**Kick-off: folding electric cargo drone, 100 kg**

Contractors who supply mountain huts and mast sites pay for helicopters to move single pallets. They want a battery-electric multirotor cargo drone that arrives in a van. We plan 50 a year.

Targets:
- Carry 100 kg, slung from rated lifting points; any one point must hold the whole load in a straight pull.
- Hover loaded for 20 minutes on 30 kW. Batteries are 66.6 V (18 cells in series), to suit customers' chargers, and are changed by hand.
- Take-off mass with load: 250 kg at most, the limit of our flight permit.
- Turning rotors stay inside a 4.5 m circle, the clearing that huts keep free.
- If one motor, motor controller or electronics board fails, it still lands under control with its load.
- If it can't be flown at all, an emergency descent system brings the loaded aircraft down. It must work with the flight batteries dead.
- For the road it packs into 2.0 m long, 1.1 m wide and 1.3 m high, standing on its own feet. Two people do this without tools in ten minutes.
- Survive a loaded touchdown at 1 m/s.
- Fly in rain.

Cost: parts and materials under EUR 40,000 an aircraft, and no more than EUR 15,000 for tooling in all. Customers repair in the field, so worn or broken pieces must come off singly.

We have our own machining, welding, sheet-metal and assembly shops. Regular suppliers cover castings, forgings, extrusions, composites, rubber, plastics moulding and printing, springs, surface treatment, cable sets and circuit boards.

Please show me the layout first, with the alternatives you dropped, and tell me plainly which targets you can't meet.

# The design

## What the load asks of the rotors

My mass budget is 106.8 kg with batteries, so 206.8 kg loaded. Adding up the pieces and cables gives about 123 kg, an estimate still to be weighed. I therefore check lift at 223 kg, or 2,188 N.

| Layout | At the brief's limits | Verdict |
|---|---|---|
| Twelve 1.22 m rotors in one ring | Ring radius 0.61 / sin 15° = 2.36 m; tip circle 5.9 m | Too wide |
| Six single rotors | 1.5 m rotors fill the 4.5 m circle | One stopped motor leaves an arm without lift, and the opposite arm must idle to balance it |
| Six arms, two 1.22 m rotors on each | Tip circle 3.83 m | Chosen |

The lower rotor works in the upper one's wash. A pod gives 608 N, where two separate rotors of about 390 N would give 780. Six pods give 3,648 N, 1.7 times the weight. With one rotor left in every pod, 6 x 390 = 2,340 N still exceeds the weight, by 7%.

Front and rear side pods stand 1,270 mm apart, which leaves 48 mm between blade tips.

## Motors and energy

Hover at 30 kW is 2.5 kW a motor. At 90% efficiency and about 1,900 rpm (199 rad/s) that is 11.3 N m, against 12 rated. Full thrust needs 11.3 x 608/338 = 20 N m, against a peak of 24. Direct drive needs no reducer. Two 6002 bearings carry the shaft.

Four packs of 44 Ah hold 4 x 66.6 x 44 = 11.7 kWh. Twenty minutes at 30 kW takes 10. At 10 kg a pack that is 293 Wh/kg, at up to 300/44 = 6.8 C. Common high-rate packs store about 200, so the supplier must prove both before release.

A 180 g blade with its mass centre at about 0.25 m pulls 0.18 x 0.25 x 335² = 5 kN at 3,200 rpm. Its steel bush is piloted in a hub below and a plate above, so the M8 screw only clamps.

## Folding six arms into a van

The side arms swing along the frame. Folded level, front and rear arms would collide, so their hinge pins lean 17° off upright: front arms rise as they fold, and rear arms sink. Rubber-lined cradles hold them.

The nose and tail arms hang down. Their hinges sit farther out, 570 mm from the rotor against 812 at the sides. An 812 mm arm would reach the ground; this one clears it by about 50 mm. That also sets the frame's height of 703 mm.

Each hinge drags with 30 N m. Against that drag alone the hand needs 30/0.845 = 36 N at a side pod and 30/0.603 = 50 N at an end pod; lifting an arm adds its weight.

## Locking an arm without play

A side pod puts 608 x 0.812 = 494 N m on the hinge's stop face. A latch opposite the hinge pin would work over some 68 mm, where 0.1 mm of wear becomes 1.2 mm at the rotor. Instead a union nut, M64 x 2, draws the arm's collar against the stop face, and the pin only guides. The edge load is 4 x 494,000 / (π x 64²) = 154 N/mm, about 10 MPa over 16 mm of thread. But 20 N m by hand preloads the joint with only about 2 kN, or 10 N/mm, so it opens on one side in flight: it needs more preload, or a proof against wear and fatigue. Wings let it turn by hand, and a thumb screw locks it.

The arm is a 50 x 46 carbon tube. At the socket's mouth it sees 608 x 744 / 3,480 mm³ = 130 MPa. Aluminium tubes of that size would add 1.6 kg.

## A frame that comes apart

A welded frame would lose its temper at the joints and pull six arm seats out of line. I bolt milled beams and end members together. Three arms at full thrust put 826 N m on an end joint; over 57 mm that is 14.5 kN, or 7.2 kN for each lower pair of M6 bolts, which are tightened to 20 kN a pair. Deck and belly plate close the box.

The legs are 30 x 3 tube without dampers, which saves mass and parts.

## Coming down when all else fails

A parachute sits between the pack pairs. Its trigger has its own cell, sensors and radio, and also stops the motors. A canopy for 210 kg would bring down 87 kg of load at most, so this one is rated for the full 250 kg. It has 250/210 = 1.19 times the cloth, about 3.0 kg, and its canister is 234 mm high.

Opening at 3 g with 250 kg gives 7.4 kN. With two of four tapes taut, each eye takes 3.7 kN. The tapes slant inward, where an M12 eye is rated for only 2.4 kN at 45°. The eyes are therefore M16 (4.9 kN there), in bosses 32 mm wide. Shims under their collars must set the rings in line with the taut tapes, which pull toward the frame's middle. The model still turns the rings to the packed tapes, 26° off that line in front and 9° behind. Eyes and canopy are to be tested.

## Power, leads and single failures

Four packs feed two copper bars. Full throttle takes about 1,085 A, 271 A a pack, against 300 allowed. The controllers' limit of 100 A caps it at 12 x 100/4 = 300 A if the packs share evenly, which is to be measured. Each motor has its own 125 A fuse, 10 mm² pair and controller. Leads run inside the arms, through a 22 mm bell mouth in the hinge, with a loose coil for the fold. The front board commands the upper motors and the rear board the lower ones, so a dead board leaves one rotor in every pod.

## Materials and processes at 50 a year

The tooling limit rules out moulds for the two large covers, so they are printed. Only the small caps and feet get moulds.

| Pieces | Material | Process, and what it asks |
|---|---|---|
| Beams, members, mounts, cradles, latch blocks, clamps, motor plates | 6061-T6 | Milled; pockets need corner radii |
| Deck, belly plate, bridge, pod side plates | 6061-T6 | Laser-cut flat |
| Pack trays, receiver brackets | 5052-H32 | Laser and bend; walls stop short of corners |
| Canister | 5052-H32 | Spun |
| Hinge roots and sockets, hubs, top plates | 7075-T6 | Milled and turned |
| Lock sleeves, leg sockets, liners, posts | 6061-T6 | Turned; the sleeve's wings are milled, and its thread and the root's hard anodised |
| Skid joiners | 7075-T6 | Turned |
| Legs, skid arches | 6061-T6 | Bent soft at R 70, then aged |
| Stubs, braces | 6061-T6 | Sawn tube |
| Covers, brace tees, bushes, canister lid | PA12 | Powder printed |
| Busbars | Copper | Laser-cut, tinned, coated |
| Fuse carriers | Phenolic laminate | Milled |
| Blade bushes | 42CrMo4 | Turned |
| Pod caps; feet | ASA; EPDM | Moulded |
| Hatches; gaskets | PC V0; foam | Routed; laser-cut |

Bought: motors, controllers, blades, carbon tubes, packs, plugs, parachute, avionics, eye bolts and fasteners.

## Building and mending it

The gear is built first. Beams and members are joined, then belly plate, busbars, deck and trays go on, and the frame is lowered onto the legs. Arms come as finished units: their leads go in first and are screwed down through hatches under the packs. Avionics, covers, blades and packs follow. The parachute goes on next, and the packs are plugged in last. Controllers, motors and blades unscrew singly. A worn hinge root comes off its stub with heat.

## Check against the brief

| Target | Verdict |
|---|---|
| 100 kg payload | Lift 1.7 times the weight; to be tested |
| Rated lifting points | Met: four M8 eyes of 140 kg each |
| 20 minutes on 30 kW | Power missed by estimate: 223 kg suggests 33.6 kW. The 20 minutes are to be tested, and would leave about 4% charge, a minute's hover: larger packs are needed, sized with their mass. 30 kW asks for 16 kg less, plus what the packs gain: may it draw more? |
| 66.6 V, packs changed by hand | Met: each 10 kg pack has a carrying strap on its lid |
| 250 kg take-off | Not shown: the estimate of 223 kg leaves 27 kg for the larger packs and stronger motors, still to be chosen; to be weighed |
| 4.5 m circle | Met, 3.83 m |
| Landing after one failure | Missed for the flight controller and the signal hub, which are single: then only the parachute is left. A second of each must take over. For a motor, its controller or a power board, to be tested; 7% spare lift in the worst case, which mountain air can take. Three boards must command four motors each, two turning each way, in two opposite pairs of pods: 2 x 608 + 4 x 390 = 2,776 N, 27% spare. At equal rotor speed, the air at 2,400 m takes all of that: how high are your sites? With a pack's board dead, the other three give 505/3 = 168 A each in hover. If the one radio fails, the controller must land by itself; to be tested |
| Emergency descent | To be tested: the trigger's own cell fires it with dead packs; the canopy is rated for 250 kg, and the loaded aircraft weighs 223 by estimate; an eye takes 3.7 kN, against 4.9 rated with its ring in line with the taut tape |
| Packed size | Met, about 1.72 x 0.96 x 1.12 m |
| No tools, ten minutes | No tools needed; time to be tested |
| 1 m/s touchdown | To be tested; estimated 215 MPa in the leg tube, against a yield of 240, and 290 in the skid joiner, against 480 |
| Rain | Gaskets, seals and varnished boards; to be tested |
| Cost and tooling | Not costed; printed covers, laser-cut plates and bought drives serve it. Before release, parts must be priced against EUR 40,000, and the moulds against 15,000 |
| Single-piece repair | Met for screwed pieces; missed for bonded ones: a broken arm tube is changed with its hinge socket and liners. These need the root's bond, which heat frees; whether a sound carbon tube bears that heat is to be tested |

One weak spot follows from mass. At 223 kg, hover torque reaches about 12.2 N m, just over the motor's rating, so a stronger motor is needed. With a power board dead, it must also bear 20 x 2,188/2,340 = 19 N m for the whole descent. No switch senses an open arm lock, so it belongs on the pre-flight list until each lock has one that keeps the motors from starting. For the road, folded blades are tied to their arms with hook-and-loop straps; twelve, one for each rotor, go in the box.

## Open points

Not yet in the model that follows:

- Holding up release: lock switches and preload, controllers, hubs, boards, packs, motors, arm tube bonds, angles of the parachute's eyes

design.py (build123d, millimetres) builds the pieces and their assembly, and ends with product, the parts list, where each made piece names the folder of its shop programs. Its other words: bodies: what moves as one, the first standing still; joins: how the copies of a body hold; joints: a tree, each at 0 in the pose drawn; stops: copies that meet at the end of a range; couples: gears, screws, belts and cables; cables: drawn only; order: each copy with the way it comes from, and how far; show: about six seconds of the product at work; carries: the load of its use; yearly: how many are made in a year; spec: the ratings, loads, sizes and flows of such a product; drives: what moves each axis; tools: tool points with their payload; balances: it walks, flies, swims or balances. Part 1 of 4:

FILE: design.py
"""Six-arm coaxial cargo multirotor for 100 kg. The nose points to +y; frame pieces have z = 0 at the frame's underside."""
import math

from build123d import *


# ---------------------------------------------------------------- layout
FRAME_Z, FRAME_H = 703, 64
SIDE_POD_X, SIDE_POD_Y, SIDE_SWEEP = 1114, 635, 12
END_POD_Y, END_POD_Z, END_RISE = 1295, 848, 8.4
SIDE_ARM, END_ARM = 812, 570  # rotor axis to the hinge's stop face
KNUCKLE_DIP = 17  # sends the front arms up and the rear arms down as they fold
FOLD = 99
TUBE_D, TUBE_BORE, GLUE = 50, 46, 0.2
CABLE_BORE = 40
LINER_L, LINER_BORE = 90, 42
DOWEL, DOWEL_HOLE = 5, 5.1

# ---------------------------------------------------------------- fasteners
PITCH = {3: 0.5, 4: 0.7, 5: 0.8, 6: 1, 8: 1.25, 16: 2}
CLEAR = {3: 3.4, 4: 4.5, 5: 5.5, 6: 6.6, 8: 9, 16: 17.5}
KEY = {3: 2, 4: 2.5, 5: 3, 6: 4, 8: 5}
CAP_HEAD = {4: 7, 5: 8.5, 6: 10}
BUTTON_HEAD = {3: 5.7, 4: 7.6, 5: 9.5, 6: 10.5, 8: 14}
NUT = {4: (7, 5), 8: (13, 9.2)}
STANDOFF_D, STANDOFF_L = 4.2, 8
INSERT = {4: (5, 8)}
CLINCH = {3: (STANDOFF_D, 6.3, 1.5), 4: (5.4, 7.9, 2)}  # shank, body across and high
CONE_WASHER = {4: (9, 1), 5: (11, 1.2), 6: (14, 1.5)}  # DIN 6908, captive on its screw: across and thick
EYE = {8: (13, 20, 6, 36, 20, 36), 16: (27, 35, 12, 63, 35, 62)}  # DIN 580: shank, collar across and high, ring outside and inside, height

# ---------------------------------------------------------------- arm hinge: x outward from the stop face, the pin at -z
ROOT_D, ROOT_L, ROOT_DEPTH, ROOT_BORE, ROOT_FLAT = 64, 100, 46, 44, 30
ROOT_SCREWS = (-90, -64)
THREAD_PITCH, THREAD_L, THREAD_CORE, RELIEF_D = 2, 16, 62, 61  # M64 x 2 on the root's nose
THREAD_CREST, THREAD_ROOM = 63.92, 0.2  # each pitch diameter is cut so far off the basic one, and is 6g or 6H once the hard coat has taken 0.06 of it
PIN_X, PIN_Z, PIN_D = -33, -36, 10
LUG_FROM, LUG_TO, LUG_W, LUG_Z, LUG_FILLET, SLOT_W = -53, -21, 40.6, -48, 6.5, 28.05
PIN_SHOULDER, PIN_WASHER_H = 40, 2.3  # the shoulder ends inside the fork, so the nut squeezes its cheeks onto the bushes
TONGUE_W, TONGUE_R, TONGUE_TOP, TONGUE_Z, BUSH_D = 26, 9.5, -14.5, -27.5, 12
HEEL, HEEL_OFFSET = (5, 12), 10.5  # the heel's face, measured from the pin along and square to it
COLLAR_D, COLLAR_L, SOCKET_FLOOR, HINGE_BORE = 61.4, 8, 14, 28
SHANK_D, SOCKET_L = 56, 68
SLEEVE_D, SLEEVE_FROM, SLEEVE_TO, SLEEVE_BORE, SLEEVE_END_D = 70, -17, 56, 56.2, 66
SLEEVE_RELIEF, SLEEVE_RELIEF_D = (1, 5), 64.6
WING_R, WING_T, WING_TO, CATCH_X, SLEEVE_LIFT = 47, 10, 38, 28, 20
SPUR_R, SPUR_FROM, SPUR_TO = 43, 46, 52
CATCH_THREAD, CATCH_L, CATCH_HEAD, CATCH_TIP, CATCH_TURN = 5, 10, (20, 4), 3.5, 720  # the thumb screw that locks the sleeve
TRACK_D, TRACK_W, TRACK_R = 54.8, 8, 1.5  # the groove that its tip bears in
RING_X, RING_D, RING_T, RING_GROOVE, RING_ROOM = 64, 60, 0.8, (54, 1), 61  # ends the loose sleeve's travel
LEAD_WAY, LEAD_NOSE, MOUTH = 22, 6, 1.5  # the leads' way through the hinge
STUB_GRIP, STUB_BORE, SIDE_STUB_L, END_STUB_L = 52, 40, 98, 169

# ---------------------------------------------------------------- pod: x outward from the rotor axis, z from the tube's axis
CLAMP_L, CLAMP_W, CLAMP_H, CLAMP_GAP = 88, 54, 30, 0.5
EAR_X, EAR_Y, EAR_R, EAR_H = 23, 34.5, 7.5, 13
SEAT_D, SEAT_T, CHEEK_Y, CHEEK_Z = 88, 7, 32, 16
SEAT_RIM, SEAT_SPOKE, SEAT_FLOOR, SEAT_POCKET_R = 3, 12, 2, 4.5  # pockets under the motor's foot, between its screws
CHEEK_SCREWS = [(-20, 23.5), (20, 23.5)]
MOTOR_Z = CLAMP_H + SEAT_T
MOTOR_HOLES, MOTOR_PILOT = 40, 30
BELL_D, BELL_FROM, BELL_TO, MOTOR_H, SHAFT_D = 120, 6, 50, 51, 15
BELL_VENTS, BELL_VENT = 12, (9, 18, 5)
STATOR_D, STATOR_FROM, STATOR_L, TOWER_D, BEARING_Z = 111, 14, 22, 40, (3, 30)
HUB_L, HUB_W, HUB_T, HUB_HOLES, HUB_SEAT, HUB_SINK, TOP_T, TOP_SEAT = 98, 42, 10, 22, 7.5, 7.8, 7, 3.5
PIVOT, BLADE_T, BLADE_EYE, WASHER_D, WASHER_T = 33, 8, 30, 24, 1.5
PIVOT_D, PIVOT_BUSH_D, PIVOT_HOLE, PIVOT_PILOT, SPRING_H = 12, 11.95, 8.2, 1.5, 1
PIVOT_L = 2 * WASHER_T + BLADE_T + SPRING_H
HUB_Z = MOTOR_Z + MOTOR_H
BLADE_Z = HUB_Z + HUB_T + WASHER_T + BLADE_T / 2
NECK_L, NECK_W, STOP_W, STOP_T, STOP_H = 20, 26, 35, 6.5, 9.5  # the blade's neck ends its fold on a rib of the hub
BLADE_FOLD = round(math.degrees(math.acos((STOP_W / 2 - PIVOT) / math.hypot(NECK_L, NECK_W / 2)) - math.atan2(NECK_W / 2, NECK_L)), 1)
# radius, leading edge y and z, trailing edge y and z, thickness
BLADE = [(50, 11, 0, -11, 0, 7), (90, 20, 3, -38, -12, 8), (130, 27, 6, -57, -21, 8), (170, 28, 7, -58, -19, 7.5), (210, 27, 8, -54, -15, 7),
         (250, 26, 9, -51, -11, 6.5), (290, 24.5, 10, -47.5, -7.5, 6), (330, 23, 11, -44.5, -4, 5.5), (370, 21, 12.5, -42, -0.5, 5), (410, 19, 14, -39.5, 3, 4.5),
         (450, 17, 15.5, -37.5, 6, 4), (490, 14, 17, -36, 9, 3.5), (530, 10, 18, -35, 12, 3), (570, 2, 18.5, -35, 14, 2.5), (610, -17, 17, -35, 15, 1.5)]
AEROFOIL = [(0.05, 0.3, 0.27), (0.28, 0.95, 0.5), (0.64, 0.8, 0.33)]  # along the chord: share of camber and of thickness
ESC_FROM, ESC_TO, ESC_Z, ESC_H = -193, -62, 27, 33
ESC_SCREWS, ESC_LID_SCREWS, ESC_FINS, ESC_FIN_PITCH = [(-156, 43), (-112, 43)], (50, 42, -159), 7, 9
PHASE_X, PHASE_Z, PHASE_PLUG, PHASE_SPIGOT, PHASE_EAR = -129, 40, (16, 24, 12), 8, (-12, 3)  # the motor's plug, which goes in from above
PHASE_PITCH, PHASE_ARCH, OUTLET_X = 7, 55, -61  # its leads
SIDE_PLATE_T, WEB_FROM, WEB_TO = 2, -168, -100
LEAD_SLOT_X, LEAD_SLOT = -122, (36, 26, 6)
SLACK_FROM, SLACK_TO, SLACK_R, SLACK_TURNS = -535, -152, 17, 3  # the leads' loose coil in the tube
CAP_D, CAP_L, CAP_BOSS, CAP_DISH = 66, 23, (38, 5), (24, 1)
CAP_FILLET = 1.1  # inside, where its walls meet

# ---------------------------------------------------------------- frame
BEAM_IN, BEAM_WAIST, BEAM_OUT, WAIST_Y, BEAM_Y = 173, 195, 218, 118, 402
FLANGE_T, WEB_T, POCKET_R = 4, 3, 5.5
OUTER_POCKETS = [(137, 178), (203, 241), (263, 302)]
END_POCKET = (378, 397)
INNER_POCKETS, INNER_FLANGE = [(181, 200), (244, 260)], 16
INNER_STEP, BRIDLE_POCKET = 25, (122, 134)  # so deep the inner pockets reach from flange to flange, short of the screws' bosses; one more lies beside the bridle's boss
CORNER_POCKET, CORNER_FLOOR = (371, 398), 184  # a thick end is hollow between its upper and lower bolts
CORNER_IN, CORNER_FROM, CORNER_BOLTS = 145, 305, [(x, z) for x in (151, 162) for z in (7, 57)]  # the beam's thick ends
RIM_X, ROW_X = 208, 184  # the two rows of screws along a beam
TRAY_STATIONS = (191, 251, 311, 371)
BRIDLE_Y, BRIDLE_BOSS, BRIDLE_BOSS_D, BEAM_END_HOLE, WAIST_BOSS_Y = 110, 13, 32, (172, 392), 14  # an eye clears tray and cradle at whatever angle it seats
EYE_Y, BEAM_DOWEL_X = 251, 190
MEMBER_Y, MEMBER_WALL, MEMBER_RIB_X, MEMBER_RIB_T = 484, 5, 37, 12
MEMBER_HOLES = [(172, 411), (198, 475), (MEMBER_RIB_X, 412), (MEMBER_RIB_X, 452)]
MEMBER_POCKET, MEMBER_POCKET_DEPTH = (149, 175), 19  # between the corner bolts, inside the cover's seal
MEMBER_TIE = (RIM_X, 411)  # a third screw where the belly plate is in tension
WAY_D, WAY_BORE, WAY_Z, WAY_PITCH, LOOM_WAY, CROSS_WAY = 30, 27, 28, 60, (103, 38), (135, 42)  # cable ways
STUB_WAY, HAND_HOLE, DRAIN, DRAINS = 32, 50, 5, [(160, 60), (60, 500)]
MOUNT_W, MOUNT_T, MOUNT_D, MOUNT_SEAT, MOUNT_SCREW_Z = 92, 14, 60, 10, (12, 52)
CROSS_Y, CROSS_T, CROSS_SCREW_X, CROSS_SCREW_Z, NOTCH_W, NOTCH_Z = 230, 10, 40, (18, 46), 52, 8
DECK_T, BELLY_T = 2, 1.5
DECK_TOP = FRAME_H + DECK_T
HATCH_Y, HATCH_OPEN, HATCH_LAP, HATCH_T, HATCH_PITCH = 297, (290, 100), 10, 2, 90  # under the packs
GASKET_T, GASKET_SET = 2, 1.4  # foam, free and squeezed
CRADLE_Y, CRADLE_T, CRADLE_SCREW_Z = 86, 16, 18
CRADLE_WALL, CRADLE_FOOT, BAY_R = 3, 19, 3.2
CRADLE_RIBS = [(44, 30, 138), (66, 54, 138), (88, 78, 138)]  # a point on each, and its direction
CRADLE_X, CRADLE_DROP, CRADLE_R, CRADLE_LIP = 346, 115.5, 33, 15  # where the folded tube lies
PAD_T, PAD_BORE, PAD_MOUTH, PAD_LEAD = 12, (50, 55.2), 47, 2

# ---------------------------------------------------------------- packs and bus
PACK_W, PACK_L, PACK_H, PACK_X, PACK_Y, RUNNER_H = 220, 230, 99, 111.5, (260, -320), 5
TRAY_T, TRAY_X, TRAY_Y, TRAY_H, TRAY_OPEN = 2, 224.5, 118, 44, (392, 196)
TRAY_WINDOW, TRAY_WINDOW_PITCH, TRAY_WINDOW_Z = (56, 24), 70, 23
TRAY_HOLES = [y - PACK_Y[0] for y in TRAY_STATIONS[:3]]
LATCH_X, LATCH_Z, LATCH_W, LATCH_T, LATCH_H, LATCH_SCREWS, LATCH_TRAVEL, LATCH_HOLE = 58, 34, 28, 18, 46, 18, 6, 13
GUIDE_D, GUIDE_TIP, GUIDE_H, GUIDE_PLAY = 15, 9, 36, 0.6
PACK_LIFT = 45
PLUG_OFF, PLUG_W, PLUG_L, PLUG_Z, PLUG_H, PLUG_SCREWS, POLE_Y = 57, 24, 48, 12, 24, 64, 12
PACK_LEAD_D, PACK_LEAD_AT, PACK_LEAD_R, HOOD = 11, (6, -16), 58, (27, 16)
SOCKET_DEPTH, SOCKET_FLANGE, SOCKET_SEAL, POLE_DEPTH, PLUG_SPIGOT = 33, (36, 76, 10), 4, 14, 20
BUS_T, BUS_W, BUS_TAB_W, SPACER_D, SPACER_H = 3, 36, 20, 16, 14
PLUS_Z = FRAME_H - SOCKET_DEPTH - BUS_T
MINUS_Z = PLUS_Z - SPACER_H
MINUS_Y, PLUS_Y, FUSE_Y, FUSE_PITCH, FUSE_SPAN, FUSE_BLADE, FUSE_BODY = 255, 289, 293, 26, 30, 1, 16
PILLAR_D, CARRIER_T, CARRIER_SCREWS, CARRIER_Y, TERMINAL_T, TERMINAL_D, TERMINAL_L = 16, 4, (104, 36), 290, 2, 7.5, 23
SEAT_FLANGE, SEAT_THREAD, SEAT_PITCH, SEAT_L, SEAT_DEPTH = (11, 1), 8, 1, 9, 8.5  # the flanged insert under each terminal
TAP_T, TAP_D, TAP_L, FEED_D = 0.8, 3.3, 11, 2  # the ring terminals and leads of the avionics' feeds

# ---------------------------------------------------------------- parachute
CAN_Y, CAN_D, CAN_H, CAN_T, CAN_FLARE, CAN_SCREWS, CAN_HOLE = -29, 200, 234, 1, 2, 80, 24
LID_D, LID_T, LID_ROOM, LID_SKIRT, LID_LUG = 210, 3.5, 2, 5, (2.5, 12)
LID_BEAD, BRIDLE_W, BRIDLE_T, GLAND_HOLE = 0.8, 20, 1.6, 12.2
POST_X, POST_PITCH, POST_D, POST_H = 152, 28, 20, 55
BRIDGE_T, BRIDGE_W, BRIDGE_D = 6, 50, 140
EJECTOR_H, EJECTOR_PLUG = 45, (14, 20)

# ---------------------------------------------------------------- covers: each facet is a point and its outward direction, for x > 0
COVER_T, COVER_R, ARM_NOTCH, NOTCH_R = 2.5, 9, (90, 88), 12
SEAL_W, SEAL_T, SEAL_GAP = 5, 3, 2  # foam tape under the covers' rims
BOOT_T, BOOT_BORE, BOOT_Z, BOOT_Y, BOOT_SQUEEZE = 12, 46, 42.4, (613, 599), 1.5
NOSE_BACK, TAIL_BACK = 381, 440
NOSE_SHOULDER = [((188, 0, 0), (1, 0, 0)), ((188, 507, 0), (63, 50, 0)), ((138, 570, 0), (40, 88, 0)), ((0, 604, 0), (0, 1, 0)),
                 ((82, 0, 135), (38, 0, 106)), ((82, 510, 135), (40, 79, 100)), ((0, 503, 158), (0, 59, 100))]
NOSE_HUMP = [((0, 0, 165), (0, 0, 1)), ((0, 503, 165), (0, 59, 100)), ((0, 603, 106), (0, 44, 9)), ((0, 612, 0), (0, 1, 0)),
             ((50, 0, 165), (1, 0, 1)), ((50, 503, 165), (70, 39, 66)), ((92, 0, 0), (1, 0, 0)), ((56, 612, 0), (1, 1, 0))]
TAIL = [((182, 0, 0), (1, 0, 0)), ((182, 505, 0), (50, 32, 0)), ((150, 555, 0), (40, 62, 0)), ((0, 598, 0), (0, 1, 0)),
        ((0, 0, 119), (0, 0, 1)), ((0, 515, 119), (0, 22, 83))]
TAIL_RECESS = (105, 52, 480)  # half widths at its mouth and its end, and how far it reaches
NOSE_BOSSES, TAIL_BOSSES, BOSS_D, BOSS_H = [(172, 511), (108, 573)], [(170, 505), (92, 582)], 14, 14
WELL_X, WELL_IN, WELL_W, RIM_SLEEVE = 116, 9, 12, (8, 10)  # two screws draw each rim onto its seal, from wells that open toward the packs

# ---------------------------------------------------------------- avionics
BAY_Y = 440
DAMPERS, DAMPER_H, DAMPER_NECK, DAMPED_PLATE = (108, 52), 10, 7, (124, 68, 2)
CONTROLLER, CONTROLLER_HOLES = (84, 56, 24), (72, 44)
BRACKET_X, BRACKET_H, BRACKET_W, BRACKET_FOOT, BRACKET_T = 67, 74, 30, 15, 1.5
RECEIVER_Y, RECEIVER_D, RECEIVER_H, RECEIVER_HOLES = (466, -552), 56, 16, 30
HUB_X, HUB_BOARD, POWER_AT, POWER_BOARD, BOARD_T, BOARD_EDGE = 150, (52, 84), (-116, 308), (76, 50), 1.6, 4.5
RISER, LANE_PITCH, LEAD_D, TRUNK_D, POWER_D = (89, 117, 408, 474), 4.5, 3, 4, 6.5
HUB_PLUGS, CONTROLLER_PLUGS = [(-7, 11 * n - 27.5) for n in range(6)], [(18, -22), (18, 1)]  # where the boards' sockets stand
FEED_PLUG, TRUNK_PLUG, MOTOR_PLUGS = (-22, -1), (10, -2), [(22.5 - 9 * n, -20.5) for n in range(6)]
NEAR_PLUGS, FAR_PLUGS, FAR_Z = (0, 1, 5), (2, 3, 4), 34  # a board's sockets for the arms at its own end and at the other, and the height at which those leads run there
RADIO_AT, RADIO, RADIO_HOLES = (-130, 443), (56, 56, 18), 64
FEED_AT, FEED, FEED_HOLES = (-116, 257), (44, 18, 26), 30
TRIGGER_AT, TRIGGER, TRIGGER_HOLES = (120, -522), (44, 56, 20), 40
SAFING_AT, SAFING_D, SAFING_FLATS, SAFING_L, SAFING_TURN, BARREL = (78, -516), 19, 16, 22, 90, (12, 14)
LAMP_AT, LAMP_D, LAMP_L, PANEL_PLAY = (120, -560), 8, 18, 0.2
CAMERA_AT, CAMERA, CAMERA_HOLES, LENS_D, WINDOW_D, WINDOW_T = (84, 559), 28, 16, 14, 28, 1.5

# ---------------------------------------------------------------- landing gear: z runs up the leaning plane of one side
TRACK, LEAN, RAKE = 792, 17, 14
LEG_D, LEG_WALL, LEG_CORNER, LEG_H = 30, 3, 522, 755  # the wall bears a touchdown at 1 m/s with the load (215 MPa), and the controller lands at 0.5
ARCH_TOP, ARCH_H = 150, 147
BEND_R = 70  # the tube bears no tighter bend
FOOT_Y, FOOT_D, FOOT_CORE, FOOT_BORE, FOOT_RIB, FOOT_PITCH = 381, 50, 41, 29, 10, 15
JOINER_L, JOINER_BORE, ROLL_PIN = 90, 14, 4
BRACE_H, BRACE_D, BRACE_WALL, BRACE_START, BRACE_BOLT = 402, 22, 1.5, 20, 42
TEE_D, TEE_L, TEE_NECK_D, TEE_NECK_L, TEE_BOLTS = 38, 52, 30, 54, 14
LEG_SOCKET_D, LEG_SEAT_D, LEG_SOCKET_H, LEG_PIN_DOWN = 56, 56.1, 58, 22
LEG_WAIST_D, LEG_WAIST_R = 50, 3  # the socket bears in the beam's two flanges, and is relieved between them

UP = (Align.CENTER, Align.CENTER, Align.MIN)
DOWN = (Align.CENTER, Align.CENTER, Align.MAX)
CUT = Mode.SUBTRACT
BOTH = (1, -1)
FLIP, TURN = Rot(180, 0, 0), Rot(0, 0, 180)
X, Y, Z = Vector(1, 0, 0), Vector(0, 1, 0), Vector(0, 0, 1)


def facing(point, way):
    """A place at the point, with its z along the way."""
    return Plane(point, z_dir=way).location


def spot(place, x=0, y=0, z=0):
    return (place * Pos(x, y, z)).position


def heading(place, way):
    return spot(place, *way) - place.position


def mirrored(points):
    return [(s * x, *rest) for x, *rest in points for s in BOTH]


def corners(w, h, x=0, y=0):
    return [(x + a * w / 2, y + b * h / 2) for a in BOTH for b in BOTH]


def raised(points, z):
    return [Pos(x, y, z) for x, y in points]


def under(points, z):
    return [Pos(x, y, z) * FLIP for x, y in points]


def on(frames, places):
    return [frame * place for frame in frames for place in places]


def plan(places):
    return [tuple(place.position)[:2] for place in places]


def both_ends(points):
    return [(s * x, s * y) for s in BOTH for x, y in points]


# ---------------------------------------------------------------- worked-out places
FRAME = Pos(0, 0, FRAME_Z)
DECK = FRAME * Pos(0, 0, DECK_TOP)
ENDS = [FRAME, FRAME * TURN]
ARM_NAMES = ["front right", "rear right", "front left", "rear left", "nose", "tail"]
ARMS = [Pos(a * SIDE_POD_X, b * SIDE_POD_Y, FRAME_Z + FRAME_H / 2) * Rot(0, 0, 90 - a * 90 + a * b * SIDE_SWEEP) for a in BOTH for b in BOTH]
ARMS += [Rot(0, 0, b * 90) * Pos(END_POD_Y, 0, END_POD_Z) * Rot(0, -END_RISE, 0) for b in BOTH]
ARM_L = 4 * [SIDE_ARM] + 2 * [END_ARM]
ROLLS = [-90 - KNUCKLE_DIP, 90 - KNUCKLE_DIP, 90 + KNUCKLE_DIP, KNUCKLE_DIP - 90, 0, 0]
HINGES = [arm * Pos(-length, 0, 0) * Rot(roll, 0, 0) for arm, length, roll in zip(ARMS, ARM_L, ROLLS)]
STUB_L = 4 * [SIDE_STUB_L] + 2 * [END_STUB_L]
STUBS = [arm * Pos(-length - ROOT_L + ROOT_DEPTH - stub, 0, 0) for arm, length, stub in zip(ARMS, ARM_L, STUB_L)]
DRIVES = on(ARMS, [Location(), FLIP])
SIDE_SEAT, END_SEAT = (FRAME.inverse() * STUBS[k] for k in (0, 4))
CORNER = spot(SIDE_SEAT, STUB_GRIP)
CORNER_X = [CORNER.X + (CORNER.Y - y) * math.tan(math.radians(SIDE_SWEEP)) for y in (BEAM_Y, MEMBER_Y)]

SKIDS = [turn * Pos(TRACK / 2, 0, FOOT_D / 2) * Rot(0, -LEAN, 0) for turn in (Location(), TURN)]
LEGS = on(SKIDS, [Location(), TURN])
LEG_WAY = Vector(0, -math.sin(math.radians(RAKE)), math.cos(math.radians(RAKE)))
LEG_ACROSS = X.cross(LEG_WAY)
LEG_TOP, BRACE_AT = (Vector(0, LEG_CORNER, 0) + LEG_WAY * (h / LEG_WAY.Z) for h in (LEG_H, BRACE_H))
LEG_PIN_AT = LEG_TOP - LEG_WAY * LEG_PIN_DOWN
LEG_UP = [heading(leg, LEG_WAY) for leg in LEGS]
LEG_PIN_WAYS = [heading(leg.inverse(), Z.cross(up).normalized()) for leg, up in zip(LEGS[:2], LEG_UP)]
LEG_SOCKETS = [Plane((*tuple(spot(leg, *LEG_PIN_AT))[:2], FRAME_Z), (up.X, up.Y, 0), Z).location for leg, up in zip(LEGS, LEG_UP)]
LEG_SOCKET_AT = plan(LEG_SOCKETS)
LEG_TILT = LEG_UP[0].get_angle(Z)
LEG_PIN_Z = spot(LEGS[0], *LEG_PIN_AT).Z - FRAME_Z
TEES = [Plane(spot(leg, *BRACE_AT), X * inward, (X * inward).cross(up)).location for leg, up, inward in zip(LEGS, LEG_UP, (-1, -1, 1, 1))]
BRACE_L = 2 * (TEES[0].position.X - BRACE_START)

TRAYS = [DECK * Pos(0, PACK_Y[0]), DECK * Pos(0, PACK_Y[1]) * TURN]
PACK_SOCKETS = on(TRAYS, raised(mirrored([(PACK_X, -PACK_L / 2 - PLUG_OFF)]), -DECK_T))
PLUS_POLES, MINUS_POLES = (plan(on(PACK_SOCKETS, [Pos(0, y)])) for y in (-POLE_Y, POLE_Y))
LATCHES = on(TRAYS, [Pos(s * LATCH_X, -TRAY_Y - LATCH_T / 2) for s in BOTH])
PLUNGERS = on(LATCHES, [facing((0, -LATCH_T / 2, LATCH_Z), -Y)])
FUSE_AT = [((n - 2.5) * FUSE_PITCH, FUSE_Y) for n in range(6)]
PLUS_AT = [(x, y + FUSE_SPAN) for x, y in FUSE_AT]
MINUS_AT = [(x + math.copysign(FUSE_PITCH / 2, x), MINUS_Y) for x, y in FUSE_AT]
SEATS = raised(MINUS_AT, MINUS_Z) + raised(FUSE_AT, PLUS_Z) + raised(PLUS_AT, PLUS_Z + BUS_T)
PILLARS = on(SEATS, [Pos(0, 0, -SEAT_FLANGE[1])])
CARRIER_FEET = corners(*CARRIER_SCREWS, 0, CARRIER_Y)
PLUS_TAP, MINUS_TAP = (0, PLUS_Y), (FUSE_AT[0][0], MINUS_Y)
TAPS = [Pos(*at, z + BUS_T) * TURN for at, z in ((PLUS_TAP, PLUS_Z), (MINUS_TAP, MINUS_Z))]
POST_AT = corners(2 * POST_X, POST_PITCH, 0, CAN_Y)
BRIDGE = DECK * Pos(0, CAN_Y, POST_H)
CAN = BRIDGE * Pos(0, 0, BRIDGE_T)
HUB_POSTS = corners(*(size - 2 * BOARD_EDGE for size in HUB_BOARD), HUB_X, BAY_Y)
POWER_BOARDS = on(ENDS, [Pos(*POWER_AT, STANDOFF_L - BELLY_T) * Rot(0, 0, 90)])
POWER_POSTS = plan(on(POWER_BOARDS, raised(corners(*(size - 2 * BOARD_EDGE for size in POWER_BOARD)), 0)))
BRACKET_HOLES = mirrored([(BRACKET_X + BRACKET_FOOT / 2 + 2, 0)])
NOSE_BRACKET_FEET, TAIL_BRACKET_FEET = ([(x, y) for x, _ in BRACKET_HOLES] for y in RECEIVER_Y)
RADIO_FEET = [(RADIO_AT[0], RADIO_AT[1] + s * RADIO_HOLES / 2) for s in BOTH]
FEED_FEET = both_ends([(FEED_AT[0] + s * FEED_HOLES / 2, FEED_AT[1]) for s in BOTH])
TRIGGER_FEET = [(TRIGGER_AT[0], TRIGGER_AT[1] + s * TRIGGER_HOLES / 2) for s in BOTH]
HATCH_HOLES = mirrored([((HATCH_OPEN[0] + HATCH_LAP) / 2, 0)] + [(k * HATCH_PITCH, s * (HATCH_OPEN[1] + HATCH_LAP) / 2) for k in (0.5, 1.5) for s in BOTH])
HATCH_FEET = both_ends([(x, HATCH_Y + y) for x, y in HATCH_HOLES])
HAND_HOLES = corners(MEMBER_RIB_X + MEMBER_RIB_T / 2 + CORNER_IN, BEAM_Y + MEMBER_Y)
BRIDLE_EYES = corners(2 * ROW_X, 2 * BRIDLE_Y)
BRIDLE_TURNS = [math.degrees(math.atan2(CAN_Y + math.copysign(BRIDLE_W / 2 + 1, y) - y, math.copysign(CAN_D / 2 + BRIDLE_T, x) - x)) for x, y in BRIDLE_EYES]  # drawn in line with the packed tapes; shims, left out here, must set each ring in line with its taut tape, toward the frame's middle
ARM_WAYS = [(k * WAY_PITCH, WAY_Z) for k in (-1, 0, 1)]
CAMERA_FEET = [(CAMERA_AT[0] + s * CAMERA_HOLES / 2, CAMERA_AT[1]) for s in BOTH]
WINDOW_FACET = Plane(NOSE_SHOULDER[2][0], z_dir=NOSE_SHOULDER[2][1]).offset(-COVER_T)
WINDOW = facing(WINDOW_FACET.intersect(Axis((*CAMERA_AT, CAMERA / 2 + 2), Y)), -WINDOW_FACET.z_dir)
COVER_FEET = mirrored(NOSE_BOSSES + [(x, -y) for x, y in TAIL_BOSSES])
RIM_FEET = mirrored([(WELL_X, NOSE_BACK + WELL_IN), (WELL_X, -TAIL_BACK - WELL_IN)])
SHARED_HOLES = MEMBER_HOLES + [(CROSS_SCREW_X, CROSS_Y), BEAM_END_HOLE]
DECK_HOLES = mirrored([(x, s * y) for x, y in SHARED_HOLES for s in BOTH] + [(RIM_X, -TRAY_STATIONS[0]), (ROW_X, 0)])
BELLY_HOLES = mirrored([(x, s * y) for x, y in SHARED_HOLES + [MEMBER_TIE, (ROW_X, BRIDLE_Y)] + [(RIM_X, y) for y in TRAY_STATIONS[2:]] for s in BOTH])
TRAY_SCREWS, GUIDES = (on(TRAYS, raised(mirrored([(RIM_X, y) for y in row]), TRAY_T)) for row in (TRAY_HOLES[1:2], TRAY_HOLES[::2]))
LATCH_FEET = plan(on(LATCHES, [Pos(s * LATCH_SCREWS / 2, 0) for s in BOTH]))
PLUG_FEET = plan(on(PACK_SOCKETS, [Pos(0, s * PLUG_SCREWS / 2) for s in BOTH]))


# ---------------------------------------------------------------- features that many pieces share
def outline(points, plane=Plane.XY, radius=0):
    with BuildSketch(plane) as sketch:
        with BuildLine():
            Polyline(*points, close=True)
        make_face()
        if radius:
            fillet(sketch.vertices(), radius)
    return sketch.sketch


def window(u0, u1, v0, v1, plane=Plane.XY, radius=POCKET_R):
    return outline([(u0, v0), (u1, v0), (u1, v1), (u0, v1)], plane, radius)


def both_sides(points):
    """A half outline, and its mirror image across the second axis."""
    return points + [(-u, v) for u, v in reversed(points)]


def flatted(d, across, at=(0, 0)):
    """A circle with two flats, which keep a panel switch from turning."""
    with BuildSketch() as sketch:
        with Locations(at):
            Circle(d / 2)
            Rectangle(across, d + 1, mode=Mode.INTERSECT)
    return sketch.sketch


def drill(d, depth, places):
    with Locations(*places):
        Cylinder(d / 2, depth, align=DOWN, mode=CUT)


def through(d, length, places):
    with Locations(*places):
        Cylinder(d / 2, length, mode=CUT)


def blind(d, depth, places):
    drill(d, depth, places)
    with Locations(*on(places, [Pos(0, 0, -depth)])):
        Cone(0, d / 2, 0.3 * d, align=DOWN, mode=CUT)


def tap(d, depth, places):
    drill(d, depth, places)
    drill(d - PITCH[d], depth + 2 * PITCH[d], places)


def countersink(d, places):
    with Locations(*places):
        Cone(d / 2, 1.12 * d, 0.62 * d, align=DOWN, mode=CUT)


def pipe(d, bore, length):
    """A tube along x from 0."""
    revolve(outline([(0, bore / 2), (length, bore / 2), (length, d / 2), (0, d / 2)]), Axis.X)


def radial(x, r, roll=0):
    """Two places that face each other across the x axis: at +z and -z, turned by roll."""
    return [Pos(x, 0, 0) * Rot(roll + turn, 0, 0) * Pos(0, 0, r) for turn in (0, 180)]


# ---------------------------------------------------------------- frame
def make_side_beam():
    """The flanges of its thick ends hold a leg socket all round, and the four bolts that draw the end member onto it."""
    half = [(BEAM_WAIST, WAIST_Y), (BEAM_OUT, WAIST_Y), (BEAM_OUT, BEAM_Y), (CORNER_IN, BEAM_Y), (CORNER_IN, CORNER_FROM), (BEAM_IN, CORNER_FROM)]
    waist = [(BRIDLE_Y - BRIDLE_BOSS, FLANGE_T), (BRIDLE_Y - BRIDLE_BOSS, FRAME_H - FLANGE_T), (WAIST_BOSS_Y, FRAME_H - FLANGE_T), (WAIST_BOSS_Y, FRAME_H - INNER_FLANGE)]
    outer, inner, depth = Plane.YZ.offset(BEAM_OUT), Plane.YZ.offset(BEAM_IN), BEAM_OUT - BEAM_IN - WEB_T
    between = INNER_FLANGE, FRAME_H - INNER_FLANGE
    with BuildPart() as beam:
        extrude(outline(half + [(x, -y) for x, y in reversed(half)]), FRAME_H, dir=Z)
        with Locations(*[(ROW_X, s * BRIDLE_Y) for s in BOTH]):  # bosses for the parachute's eyes
            Cylinder(BRIDLE_BOSS_D / 2, FRAME_H, align=UP)
        extrude(outline(both_sides(waist), inner, POCKET_R), BEAM_WAIST - BEAM_IN - FLANGE_T, dir=X, mode=CUT)
        tap(5, 12, [Pos(ROW_X, 0, FRAME_H)])
        for s in BOTH:
            for a, b in OUTER_POCKETS:
                extrude(window(s * a, s * b, FLANGE_T, FRAME_H - FLANGE_T, outer), depth, dir=-X, mode=CUT)
            extrude(window(s * END_POCKET[0], s * END_POCKET[1], FLANGE_T, FRAME_H - FLANGE_T, outer), BEAM_OUT - BEAM_WAIST, dir=-X, mode=CUT)
            for a, b in INNER_POCKETS:
                extrude(window(s * a, s * b, FLANGE_T, FRAME_H - FLANGE_T, inner), INNER_STEP, dir=X, mode=CUT)
                extrude(window(s * a, s * b, *between, inner), depth, dir=X, mode=CUT)
            extrude(window(s * BRIDLE_POCKET[0], s * BRIDLE_POCKET[1], FLANGE_T, FRAME_H - FLANGE_T, inner), depth, dir=X, mode=CUT)
            extrude(window(s * (CORNER_FROM - 2 * POCKET_R), s * CORNER_POCKET[1], *between, inner), BEAM_IN - CORNER_IN, dir=-X, mode=CUT)
            extrude(window(s * CORNER_POCKET[0], s * CORNER_POCKET[1], *between, inner), CORNER_FLOOR - BEAM_IN, dir=X, mode=CUT)
            with Locations((BEAM_WAIST, s * CRADLE_Y, FRAME_H / 2)):  # a groove locates the cradle
                Box(2, CRADLE_T + 0.4, FRAME_H, mode=CUT)
            drill(CLEAR[6], FLANGE_T, [facing((BEAM_WAIST, s * CRADLE_Y, FRAME_H / 2 + t * CRADLE_SCREW_Z), X) for t in BOTH])
            drill(CLEAR[5], WEB_T, [facing((BEAM_IN + WEB_T, s * CROSS_Y, z), X) for z in CROSS_SCREW_Z])
            last, bridle = [(BEAM_END_HOLE[0], s * BEAM_END_HOLE[1])], [(ROW_X, s * BRIDLE_Y)]
            tap(5, 12, raised(last + [(RIM_X, s * y) for y in TRAY_STATIONS], FRAME_H))
            tap(5, 12, under(last + bridle + [(RIM_X, s * y) for y in TRAY_STATIONS[2:]], 0))
            tap(16, 28, raised(bridle, FRAME_H))
            tap(6, 20, [facing((x, s * BEAM_Y, z), Y * s) for x, z in CORNER_BOLTS])
            drill(8, INNER_FLANGE + 1, under([(RIM_X, s * EYE_Y)], 0))
            blind(DOWEL_HOLE, 10, [facing((BEAM_DOWEL_X, s * BEAM_Y, FRAME_H / 2), Y * s)])
        drill(LEG_SEAT_D, LEG_SOCKET_H, under(LEG_SOCKET_AT[:2], 0))
        drill(CLEAR[6], FRAME_H, raised(LEG_SOCKET_AT[:2], FRAME_H))
    return beam.part


def make_end_member():
    rib_in, rib_out, corner = MEMBER_RIB_X - MEMBER_RIB_T / 2, MEMBER_RIB_X + MEMBER_RIB_T / 2, 8
    with BuildPart() as member:
        extrude(outline([(0, BEAM_Y), (CORNER_X[0], BEAM_Y), (CORNER_X[1], MEMBER_Y), (0, MEMBER_Y)]), FRAME_H, dir=Z)
        extrude(window(rib_out, CORNER_IN, BEAM_Y + MEMBER_WALL, MEMBER_Y - MEMBER_WALL, radius=corner), FRAME_H, dir=Z, mode=CUT)
        extrude(window(*MEMBER_POCKET, INNER_FLANGE, FRAME_H - INNER_FLANGE, Plane.XZ.offset(-MEMBER_Y)), MEMBER_POCKET_DEPTH, dir=-Y, mode=CUT)
        drill(TUBE_D + GLUE, STUB_GRIP, [SIDE_SEAT * facing((STUB_GRIP, 0, 0), X)])
        drill(CABLE_BORE, STUB_WAY, [SIDE_SEAT * facing((0, 0, 0), X)])
        drill(DOWEL_HOLE, 10, on([SIDE_SEAT], radial(STUB_GRIP / 2, FRAME_H / 2)))
        tap(5, 12, raised(MEMBER_HOLES, FRAME_H) + under(MEMBER_HOLES + [MEMBER_TIE], 0))
        tap(6, 12, [facing((MEMBER_RIB_X, MEMBER_Y, z), Y) for z in MOUNT_SCREW_Z])
        drill(CLEAR[6], MEMBER_Y - BEAM_Y, [facing((x, MEMBER_Y, z), Y) for x, z in CORNER_BOLTS])
        drill(DOWEL_HOLE, 7.5, [facing((BEAM_DOWEL_X, BEAM_Y, FRAME_H / 2), -Y)])
        mirror(about=Plane.YZ)
        extrude(window(-rib_in, rib_in, BEAM_Y + MEMBER_WALL, MEMBER_Y - MEMBER_WALL, radius=corner), FRAME_H, dir=Z, mode=CUT)
        drill(WAY_D, MEMBER_WALL + corner, [facing((x, BEAM_Y, z), -Y) for x, z in ARM_WAYS + mirrored([LOOM_WAY])])
        drill(WAY_D, MEMBER_WALL, [facing((x, MEMBER_Y, z), Y) for x, z in ARM_WAYS[1:2] + mirrored([LOOM_WAY])])
    return member.part


def make_end_mount():
    """Carries the nose or tail arm at its rise.."""
    face = Plane.XZ.offset(-MEMBER_Y)
    reach = (END_SEAT.position.Y - MEMBER_Y) / math.cos(math.radians(END_RISE))
    with BuildPart() as mount:
        extrude(window(-MOUNT_W / 2, MOUNT_W / 2, 0, FRAME_H, face), 2 * MOUNT_T, dir=Y)
        split(bisect_by=Plane(END_SEAT * facing((MOUNT_T + 3 - reach, 0, 0), X)), keep=Keep.BOTTOM)
        with Locations(END_SEAT * facing((STUB_GRIP, 0, 0), X)):
            Cylinder(MOUNT_D / 2, STUB_GRIP + reach - MOUNT_T, align=DOWN)
        split(bisect_by=Plane.XY, keep=Keep.TOP)
        drill(TUBE_D + GLUE, STUB_GRIP, [END_SEAT * facing((STUB_GRIP, 0, 0), X)])
        drill(CABLE_BORE, 2 * reach, [END_SEAT * facing((0, 0, 0), X)])
        drill(DOWEL_HOLE, 10, on([END_SEAT], radial(STUB_GRIP / 2, MOUNT_D / 2, 90)))
        for x, z in mirrored([(MEMBER_RIB_X, z) for z in MOUNT_SCREW_Z]):
            drill(CLEAR[6], MOUNT_SEAT, [facing((x, MEMBER_Y, z), -Y)])
            drill(11, MOUNT_T, [facing((x, MEMBER_Y + MOUNT_SEAT, z), -Y)])
    return mount.part


def make_cross_member():
    """Ties the beams under the packs."""
    with BuildPart() as member:
        Box(2 * BEAM_IN, CROSS_T, FRAME_H, align=UP)
        extrude(window(-NOTCH_W / 2, NOTCH_W / 2, NOTCH_Z, 2 * FRAME_H, Plane.XZ), CROSS_T, both=True, mode=CUT)
        for s in BOTH:
            extrude(window(s * (CROSS_SCREW_X + 9), s * (CROSS_WAY[0] - WAY_D / 2 - 6), 7, FRAME_H - 7, Plane.XZ, 10), CROSS_T, both=True, mode=CUT)
            through(WAY_D, CROSS_T, [facing((s * CROSS_WAY[0], 0, CROSS_WAY[1]), Y)])
            tap(5, 12, [Pos(s * CROSS_SCREW_X, 0, FRAME_H), Pos(s * CROSS_SCREW_X, 0, 0) * FLIP])
            tap(5, 12, [facing((s * BEAM_IN, 0, z), X * s) for z in CROSS_SCREW_Z])
    return member.part


def make_deck():
    half = [(BEAM_WAIST - 1, WAIST_Y), (BEAM_OUT, WAIST_Y), (BEAM_OUT, BEAM_Y), (CORNER_X[0], BEAM_Y), (CORNER_X[1], MEMBER_Y)]
    with BuildPart() as deck:
        extrude(outline(both_sides([(x, -y) for x, y in reversed(half)] + half), radius=2), DECK_T, dir=Z)
        with Locations(*BRIDLE_EYES):  # a seat for each eye's collar
            Cylinder(EYE[16][1] / 2 + 0.5, DECK_T, align=UP)
        with BuildSketch():
            with GridLocations(0, 2 * HATCH_Y, 1, 2):
                RectangleRounded(*HATCH_OPEN, 12)
            with Locations(*plan(PACK_SOCKETS)):
                RectangleRounded(PLUG_W + 1, PLUG_L + 1, 3)
        extrude(amount=DECK_T, mode=CUT)
        drill(CLEAR[5], DECK_T, raised(DECK_HOLES + POST_AT + plan(TRAY_SCREWS + GUIDES), DECK_T))
        drill(CLEAR[16], DECK_T, raised(BRIDLE_EYES, DECK_T))
        drill(BUTTON_HEAD[6] + 1.5, DECK_T, raised(LEG_SOCKET_AT, DECK_T))  # the leg screws bear on the beams, so the deck comes off with the legs on
        drill(CLEAR[4], DECK_T, raised(LATCH_FEET + PLUG_FEET, DECK_T))
        drill(STANDOFF_D, DECK_T, raised(HUB_POSTS + NOSE_BRACKET_FEET + RADIO_FEET + HATCH_FEET, DECK_T))
        drill(CLINCH[4][0], DECK_T, raised(RIM_FEET, DECK_T))
        drill(DAMPER_NECK, DECK_T, raised(corners(*DAMPERS, 0, BAY_Y), DECK_T))
        extrude(window(*RISER), DECK_T, dir=Z, mode=CUT)
        drill(GLAND_HOLE, DECK_T, raised([(0, CAN_Y)], DECK_T))
    return deck.part


def make_belly_plate():
    side = [(BEAM_WAIST - 1, OUTER_POCKETS[2][0] + 10), (BEAM_OUT, OUTER_POCKETS[2][1] - 5), (BEAM_OUT, BEAM_Y), (CORNER_X[0], BEAM_Y), (CORNER_X[1], MEMBER_Y)]
    nose = [(188, MEMBER_Y), (188, 507), (138, 570), (56, 610)]
    tail = [(182, MEMBER_Y), (182, 505), (150, 555), (84, 598)]
    with BuildPart() as plate:
        extrude(outline(both_sides([(x, -y) for x, y in reversed(side + tail)] + side + nose), radius=3), BELLY_T, dir=Z)
        drill(CLEAR[5], BELLY_T, raised(BELLY_HOLES, BELLY_T))
        drill(LEG_SOCKET_D + 1, BELLY_T, raised(LEG_SOCKET_AT, BELLY_T))
        drill(CLEAR[4], BELLY_T, raised(COVER_FEET, BELLY_T))
        drill(CLINCH[4][0], BELLY_T, raised(both_ends(CARRIER_FEET), BELLY_T))
        drill(CLEAR[3], BELLY_T, raised(CAMERA_FEET + FEED_FEET + TRIGGER_FEET, BELLY_T))
        drill(STANDOFF_D, BELLY_T, raised(POWER_POSTS + TAIL_BRACKET_FEET, BELLY_T))
        drill(HAND_HOLE, BELLY_T, raised(HAND_HOLES, BELLY_T))  # fingers guide a side arm's leads round the corner here
        drill(DRAIN, BELLY_T, raised(both_ends(mirrored(DRAINS)), BELLY_T))
        drill(LAMP_D + PANEL_PLAY, BELLY_T, raised([LAMP_AT], BELLY_T))
        extrude(flatted(SAFING_D + PANEL_PLAY, SAFING_FLATS + PANEL_PLAY, SAFING_AT), BELLY_T, dir=Z, mode=CUT)
    return plate.part


def hatch_outline():
    with BuildSketch() as sketch:
        RectangleRounded(*(side + 2 * HATCH_LAP for side in HATCH_OPEN), 12)
        with Locations(*HATCH_HOLES):
            Circle(CLEAR[3] / 2, mode=CUT)
    return sketch.sketch


def make_hatch():
    """Over the fuses, the leads' lugs and a power board. The packs lie on it, so it opens only when they are out.."""
    with BuildPart() as hatch:
        extrude(hatch_outline(), HATCH_T)
    return hatch.part


def make_hatch_gasket():
    with BuildPart() as gasket:
        with BuildSketch():
            add(hatch_outline())
            RectangleRounded(*HATCH_OPEN, 12, mode=CUT)
        extrude(amount=GASKET_T)
    return gasket.part


def make_cable_bush():
    """Lines a cable way in a member's wall.."""
    r, bore = WAY_D / 2 - 0.2, WAY_BORE / 2
    with BuildPart() as bush:
        revolve(outline([(bore, -MEMBER_WALL), (r, -MEMBER_WALL), (r, 0), (r + 2, 0), (r + 2, 1.5), (bore + 0.8, 1.5), (bore, 0.7)], Plane.XZ), Axis.Z)
    return bush.part


def make_riser_bush():
    """Lines the slot where the loom rises through the deck.."""
    x0, x1, y0, y1 = RISER
    with BuildPart() as bush:
        for inset, depth, way, mode in ((-3, 2.5, Z, Mode.ADD), (0.2, DECK_T, -Z, Mode.ADD), (1.5, 2.5, Z, CUT), (1.5, DECK_T, -Z, CUT)):
            extrude(window(x0 + inset, x1 - inset, y0 + inset, y1 - inset, radius=POCKET_R - inset), depth, dir=way, mode=mode)
    return bush.part


def make_cradle():
    """The hook that takes a folded side arm: x outward from the groove in the beam, y away from the beam's middle."""
    x, y, jaw = CRADLE_X - BEAM_WAIST + 1, CRADLE_DROP, CRADLE_R + 6
    shape = [(0, -FRAME_H / 2), (26, -FRAME_H / 2), (x - 30, y - jaw - 4), (x + CRADLE_LIP, y - jaw), (x + CRADLE_LIP, y + jaw), (x - 40, y + jaw), (0, FRAME_H / 2)]
    with BuildSketch() as hook:
        add(outline(shape))
        for corner, radius in ((shape[2], 12), (shape[3], 4), (shape[4], 4), (shape[5], 25)):
            fillet(hook.vertices().sort_by_distance(corner)[0], radius)
        with Locations((x, y)):
            Circle(CRADLE_R, mode=CUT)
            Rectangle(CRADLE_R, 2 * CRADLE_R, align=(Align.MIN, Align.CENTER), mode=CUT)
    with BuildSketch(Plane.XY.offset(CRADLE_T / 2)) as bays:
        add(outline([(CRADLE_FOOT, -40), shape[2], (x - 45, y + 18), (CRADLE_FOOT, FRAME_H / 2 + CRADLE_FOOT)]))
        offset(amount=-CRADLE_WALL, kind=Kind.INTERSECTION)
        with Locations(*[Pos(u, v) * Rot(0, 0, angle) for u, v, angle in CRADLE_RIBS]):
            Rectangle(FRAME_H * 2, CRADLE_WALL, mode=CUT)
        fillet(bays.vertices(), BAY_R)
    with BuildPart() as cradle:
        extrude(hook.sketch, CRADLE_T / 2, dir=Z)
        extrude(bays.sketch, (CRADLE_T - CRADLE_WALL) / 2, dir=-Z, mode=CUT)
        mirror(about=Plane.XY)
        tap(6, 15, [facing((0, s * CRADLE_SCREW_Z, 0), -X) for s in BOTH])
    return cradle.part

def make_cradle_pad():
    """The tube crosses it aslant, and so fills a bore of 55. It passes the lips, which the jaws back, with about 50 N at the pod, and they close behind it."""
    lip = [(0, PAD_MOUTH / 2), (CRADLE_LIP - PAD_LEAD, PAD_MOUTH / 2), (CRADLE_LIP, PAD_MOUTH / 2 + PAD_LEAD)]
    with BuildPart() as pad:
        with BuildSketch():
            Circle(CRADLE_R)
            Rectangle(CRADLE_R, 2 * CRADLE_R, align=(Align.MIN, Align.CENTER))
            split(bisect_by=Plane.YZ.offset(CRADLE_LIP), keep=Keep.BOTTOM)
            SlotOverall(PAD_BORE[1], PAD_BORE[0], rotation=90, mode=CUT)
            add(outline(lip + [(x, -y) for x, y in reversed(lip)]), mode=CUT)
        extrude(amount=PAD_T / 2, both=True)
    return pad.part


# ---------------------------------------------------------------- covers
def faceted(facets, back, inset):
    """A convex body behind the facets and their mirror images, with round creases, lying inset under them."""
    with BuildPart() as body:
        with Locations((0, back - 30, -30)):
            Box(500, 400, 300, align=(Align.CENTER, Align.MIN, Align.MIN))
        for point, way in facets:
            for s in BOTH if way[0] else (1,):
                normal = Vector(s * way[0], *way[1:]).normalized()
                split(bisect_by=Plane(Vector(s * point[0], *point[1:]) - normal * COVER_R, z_dir=normal), keep=Keep.BOTTOM)
        offset(amount=COVER_R - inset, kind=Kind.ARC)
        split(bisect_by=Plane((0, back + inset, 0), z_dir=Y), keep=Keep.TOP)
    return body.part


def wells(back, wall, z):
    with BuildSketch(Plane.XY.offset(z)) as sketch:
        with Locations(*mirrored([(WELL_X, back)])):
            SlotCenterToCenter(2 * WELL_IN, WELL_W + 2 * wall, rotation=90)
    return sketch.sketch


def cover(bodies, back, bosses, recess=None):
    """A sleeve in the floor of each well stands on the deck, and sets the squeeze of the seal."""
    floor = DECK_TOP + RIM_SLEEVE[1]
    with BuildPart() as room:
        for facets in bodies:
            add(faceted(facets, back, COVER_T))
        with Locations(*mirrored(bosses)):
            Cylinder(BOSS_D / 2, 2 * BOSS_H, mode=CUT)
            Box(BOSS_D / 2, 60, 2 * BOSS_H, align=(Align.CENTER, Align.MIN, Align.CENTER), mode=CUT)
        extrude(wells(back, COVER_T, 0), 200, dir=Z, mode=CUT)
        if recess:
            extrude(outline(both_sides([(recess[0] + 1.5 * COVER_T, back), (recess[1] + COVER_T / 2, recess[2] + COVER_T)])), 200, dir=Z, mode=CUT)
    with BuildPart() as shell:
        for facets in bodies:
            add(faceted(facets, back, 0))
        add(room.part, mode=CUT)
        split(bisect_by=Plane.XY, keep=Keep.TOP)
        if recess:
            extrude(outline(both_sides([(recess[0], back), (recess[1], recess[2])])), 200, dir=Z, mode=CUT)
        extrude(window(0, MEMBER_Y + SEAL_GAP, -20, DECK_TOP + SEAL_GAP, Plane.YZ, SEAL_GAP), BEAM_OUT, both=True, mode=CUT)
        extrude(window(-ARM_NOTCH[0] / 2, ARM_NOTCH[0] / 2, -20, ARM_NOTCH[1], Plane.XZ.offset(-560), NOTCH_R), 100, dir=Y, mode=CUT)
        drill(INSERT[4][0], INSERT[4][1] + 2, under(mirrored(bosses), 0))
        extrude(wells(back, 0, floor), 200, dir=Z, mode=CUT)
        drill(RIM_SLEEVE[0] + GLUE, RIM_SLEEVE[1], raised(mirrored([(WELL_X, back + WELL_IN)]), floor))
    return shell.part


def make_nose_cover():
    with BuildPart() as nose:
        add(cover([NOSE_SHOULDER, NOSE_HUMP], NOSE_BACK, NOSE_BOSSES))
        through(LENS_D + 4, 20, [facing(WINDOW.position, Y)])  # the pilot camera looks out here
    return nose.part


def make_tail_cover():
    return cover([TAIL], TAIL_BACK, TAIL_BOSSES, TAIL_RECESS)


def cover_seal(rim):
    """Foam tape under a cover's rim, along the deck and down the end member's face."""
    side, corner = rim[-1][0], MEMBER_Y + SEAL_T
    with BuildPart() as tape:
        with BuildSketch(Plane.XY.offset(DECK_TOP)):
            edge = outline(both_sides(rim + [(side, 2 * MEMBER_Y)]))
            offset(edge, (SEAL_W - COVER_T) / 2, kind=Kind.INTERSECTION)
            offset(edge, -(SEAL_W + COVER_T) / 2, kind=Kind.INTERSECTION, mode=CUT)
            split(bisect_by=Plane.XZ.offset(-MEMBER_Y), keep=Keep.TOP)
        extrude(amount=SEAL_T, dir=Z)
        for s in BOTH:
            with BuildSketch(Plane.YZ.offset(s * (side - COVER_T / 2))) as leg:
                add(outline([(MEMBER_Y, 0), (corner, 0), (corner, DECK_TOP + SEAL_T), (MEMBER_Y, DECK_TOP + SEAL_T)]))
                fillet(leg.vertices().sort_by_distance((corner, DECK_TOP + SEAL_T))[0], SEAL_T - 0.1)
            extrude(amount=SEAL_W / 2, both=True)
    return tape.part


def make_nose_seal():
    return cover_seal([(NOSE_SHOULDER[0][0][0], NOSE_BACK)])


def make_tail_seal():
    return cover_seal([TAIL_RECESS[1:], (TAIL_RECESS[0], TAIL_BACK), (TAIL[0][0][0], TAIL_BACK)])


def make_rim_sleeve():
    with BuildPart() as sleeve:
        Cylinder(RIM_SLEEVE[0] / 2, RIM_SLEEVE[1], align=UP)
        chamfer(sleeve.edges().filter_by(GeomType.CIRCLE), 0.2)
        drill(4.3, RIM_SLEEVE[1], [Pos(0, 0, RIM_SLEEVE[1])])
    return sleeve.part


def make_arm_boot():
    """Fills a cover's notch round the nose or tail arm."""
    half, high = ARM_NOTCH[0] / 2 + BOOT_SQUEEZE, ARM_NOTCH[1] + BOOT_SQUEEZE
    with BuildPart() as boot:
        with BuildSketch() as sketch:
            Rectangle(2 * half, high, align=(Align.CENTER, Align.MIN))
            fillet(sketch.vertices().group_by(Axis.Y)[-1], NOTCH_R + BOOT_SQUEEZE)
            with Locations((0, BOOT_Z)):
                Circle(BOOT_BORE / 2, mode=CUT)
        extrude(amount=BOOT_T)
    return boot.part


def make_camera_window():
    with BuildPart() as pane:
        Cylinder(WINDOW_D / 2, WINDOW_T, align=UP)
    return pane.part


# ---------------------------------------------------------------- packs and bus
def make_pack_tray():
    bend = 2 * TRAY_T  # outside radius; the walls stop short of the corners
    with BuildPart() as tray:
        for plane, half, length in ((Plane.XZ, TRAY_X, TRAY_Y - bend - 1), (Plane.YZ, TRAY_Y, TRAY_X - bend - 1)):
            with BuildSketch(plane):
                RectangleRounded(2 * half, 3 * TRAY_H, bend, align=(Align.CENTER, Align.MIN))
                with Locations((0, TRAY_T)):
                    RectangleRounded(2 * (half - TRAY_T), 3 * TRAY_H, TRAY_T, align=(Align.CENTER, Align.MIN), mode=CUT)
                Rectangle(2 * half, 2 * TRAY_H, mode=Mode.INTERSECT)
            extrude(amount=length, both=True)
        with BuildSketch():
            RectangleRounded(*TRAY_OPEN, 6)
        extrude(amount=TRAY_T, mode=CUT)
        with BuildSketch(Plane.YZ):
            with Locations((0, TRAY_WINDOW_Z)):
                with GridLocations(TRAY_WINDOW_PITCH, 0, 3, 1):
                    RectangleRounded(*TRAY_WINDOW, 3)
        extrude(amount=TRAY_X, both=True, mode=CUT)
        drill(CLEAR[5], TRAY_T, raised(mirrored([(RIM_X, y) for y in TRAY_HOLES]), TRAY_T))
        drill(LATCH_HOLE, TRAY_T, [facing((s * LATCH_X, -TRAY_Y, LATCH_Z), -Y) for s in BOTH])
    return tray.part


def make_latch_block():
    with BuildPart() as block:
        Box(LATCH_W, LATCH_T, LATCH_H, align=UP)
        fillet(block.edges().filter_by(Axis.Y).group_by(Axis.Z)[-1], 8)
        drill(12, LATCH_T, [facing((0, -LATCH_T / 2, LATCH_Z), -Y)])  # M12 x 1.5
        tap(4, 10, under(mirrored([(LATCH_SCREWS / 2, 0)]), 0))
    return block.part


def make_guide_post():
    """Two of them reach into each pack, so that its one latch holds it level."""
    with BuildPart() as post:
        Cone(GUIDE_D / 2, GUIDE_TIP / 2, GUIDE_H, align=UP)
        drill(CLEAR[5], GUIDE_H, [Pos(0, 0, GUIDE_H)])
    return post.part


def make_plunger_body():
    with BuildPart() as body:
        Cylinder(6, 20, align=DOWN)
        chamfer(body.edges().group_by(Axis.Z)[0], 0.9)
        with BuildSketch():
            RegularPolygon(7, 6, major_radius=False)
        extrude(amount=7)
        Cylinder(3.03, 60, mode=CUT)
    return body.part


def make_plunger_pin():
    with BuildPart() as pin:
        revolve(outline([(0, -26), (2.5, -26), (3, -25.5), (3, 7.3), (7.8, 7.3), (7.8, 15), (12.5, 21), (12.5, 26), (8, 31.3), (0, 31.3)], Plane.XZ), Axis.Z)
    return pin.part


def make_pack():
    """The leads leave the middle of its -y face. For either bay it has two holes for the guide posts, and one for the latch over a ramp that pushes the pin back."""
    face, hole = -PACK_L / 2, LATCH_Z - TRAY_T
    seats = raised(mirrored([(RIM_X - PACK_X, y) for y in TRAY_HOLES[::2]]), 0)
    with BuildPart() as pack:
        with Locations((0, 0, RUNNER_H)):
            Box(PACK_W, PACK_L, PACK_H, align=UP)
        chamfer(pack.edges(), 1)
        with GridLocations(0, PACK_L - 22, 1, 2):
            Box(PACK_W - 10, 8, RUNNER_H, align=UP)
        top = RUNNER_H + PACK_H  # the carrying strap, drawn raised
        extrude(outline(both_sides([(50, top + 35), (62, top), (85, top), (85, top + 3), (64.2, top + 3), (52.2, top + 38)]), Plane.XZ), 12.5, both=True)
        for x in (LATCH_X - PACK_X, PACK_X - LATCH_X):
            drill(7, 7, [facing((x, face, hole), -Y)])
            extrude(outline([(face, RUNNER_H), (face + LATCH_TRAVEL - 0.5, RUNNER_H), (face, hole - 5)], Plane.YZ.offset(x)), 4, both=True, mode=CUT)
        with Locations(*seats):
            Cone((GUIDE_D + GUIDE_PLAY) / 2, (GUIDE_TIP + GUIDE_PLAY) / 2, GUIDE_H, align=UP, mode=CUT)
            Cylinder((GUIDE_TIP + GUIDE_PLAY) / 2, PACK_LIFT - 2, align=UP, mode=CUT)
    return pack.part


def keyed(w, h, plane=Plane.XY):
    """A plug's section: with one corner off, it goes in one way only."""
    return outline([(-w / 2, -h / 2), (w / 2, -h / 2), (w / 2, h / 2 - 3), (w / 2 - 3, h / 2), (-w / 2, h / 2)], plane)
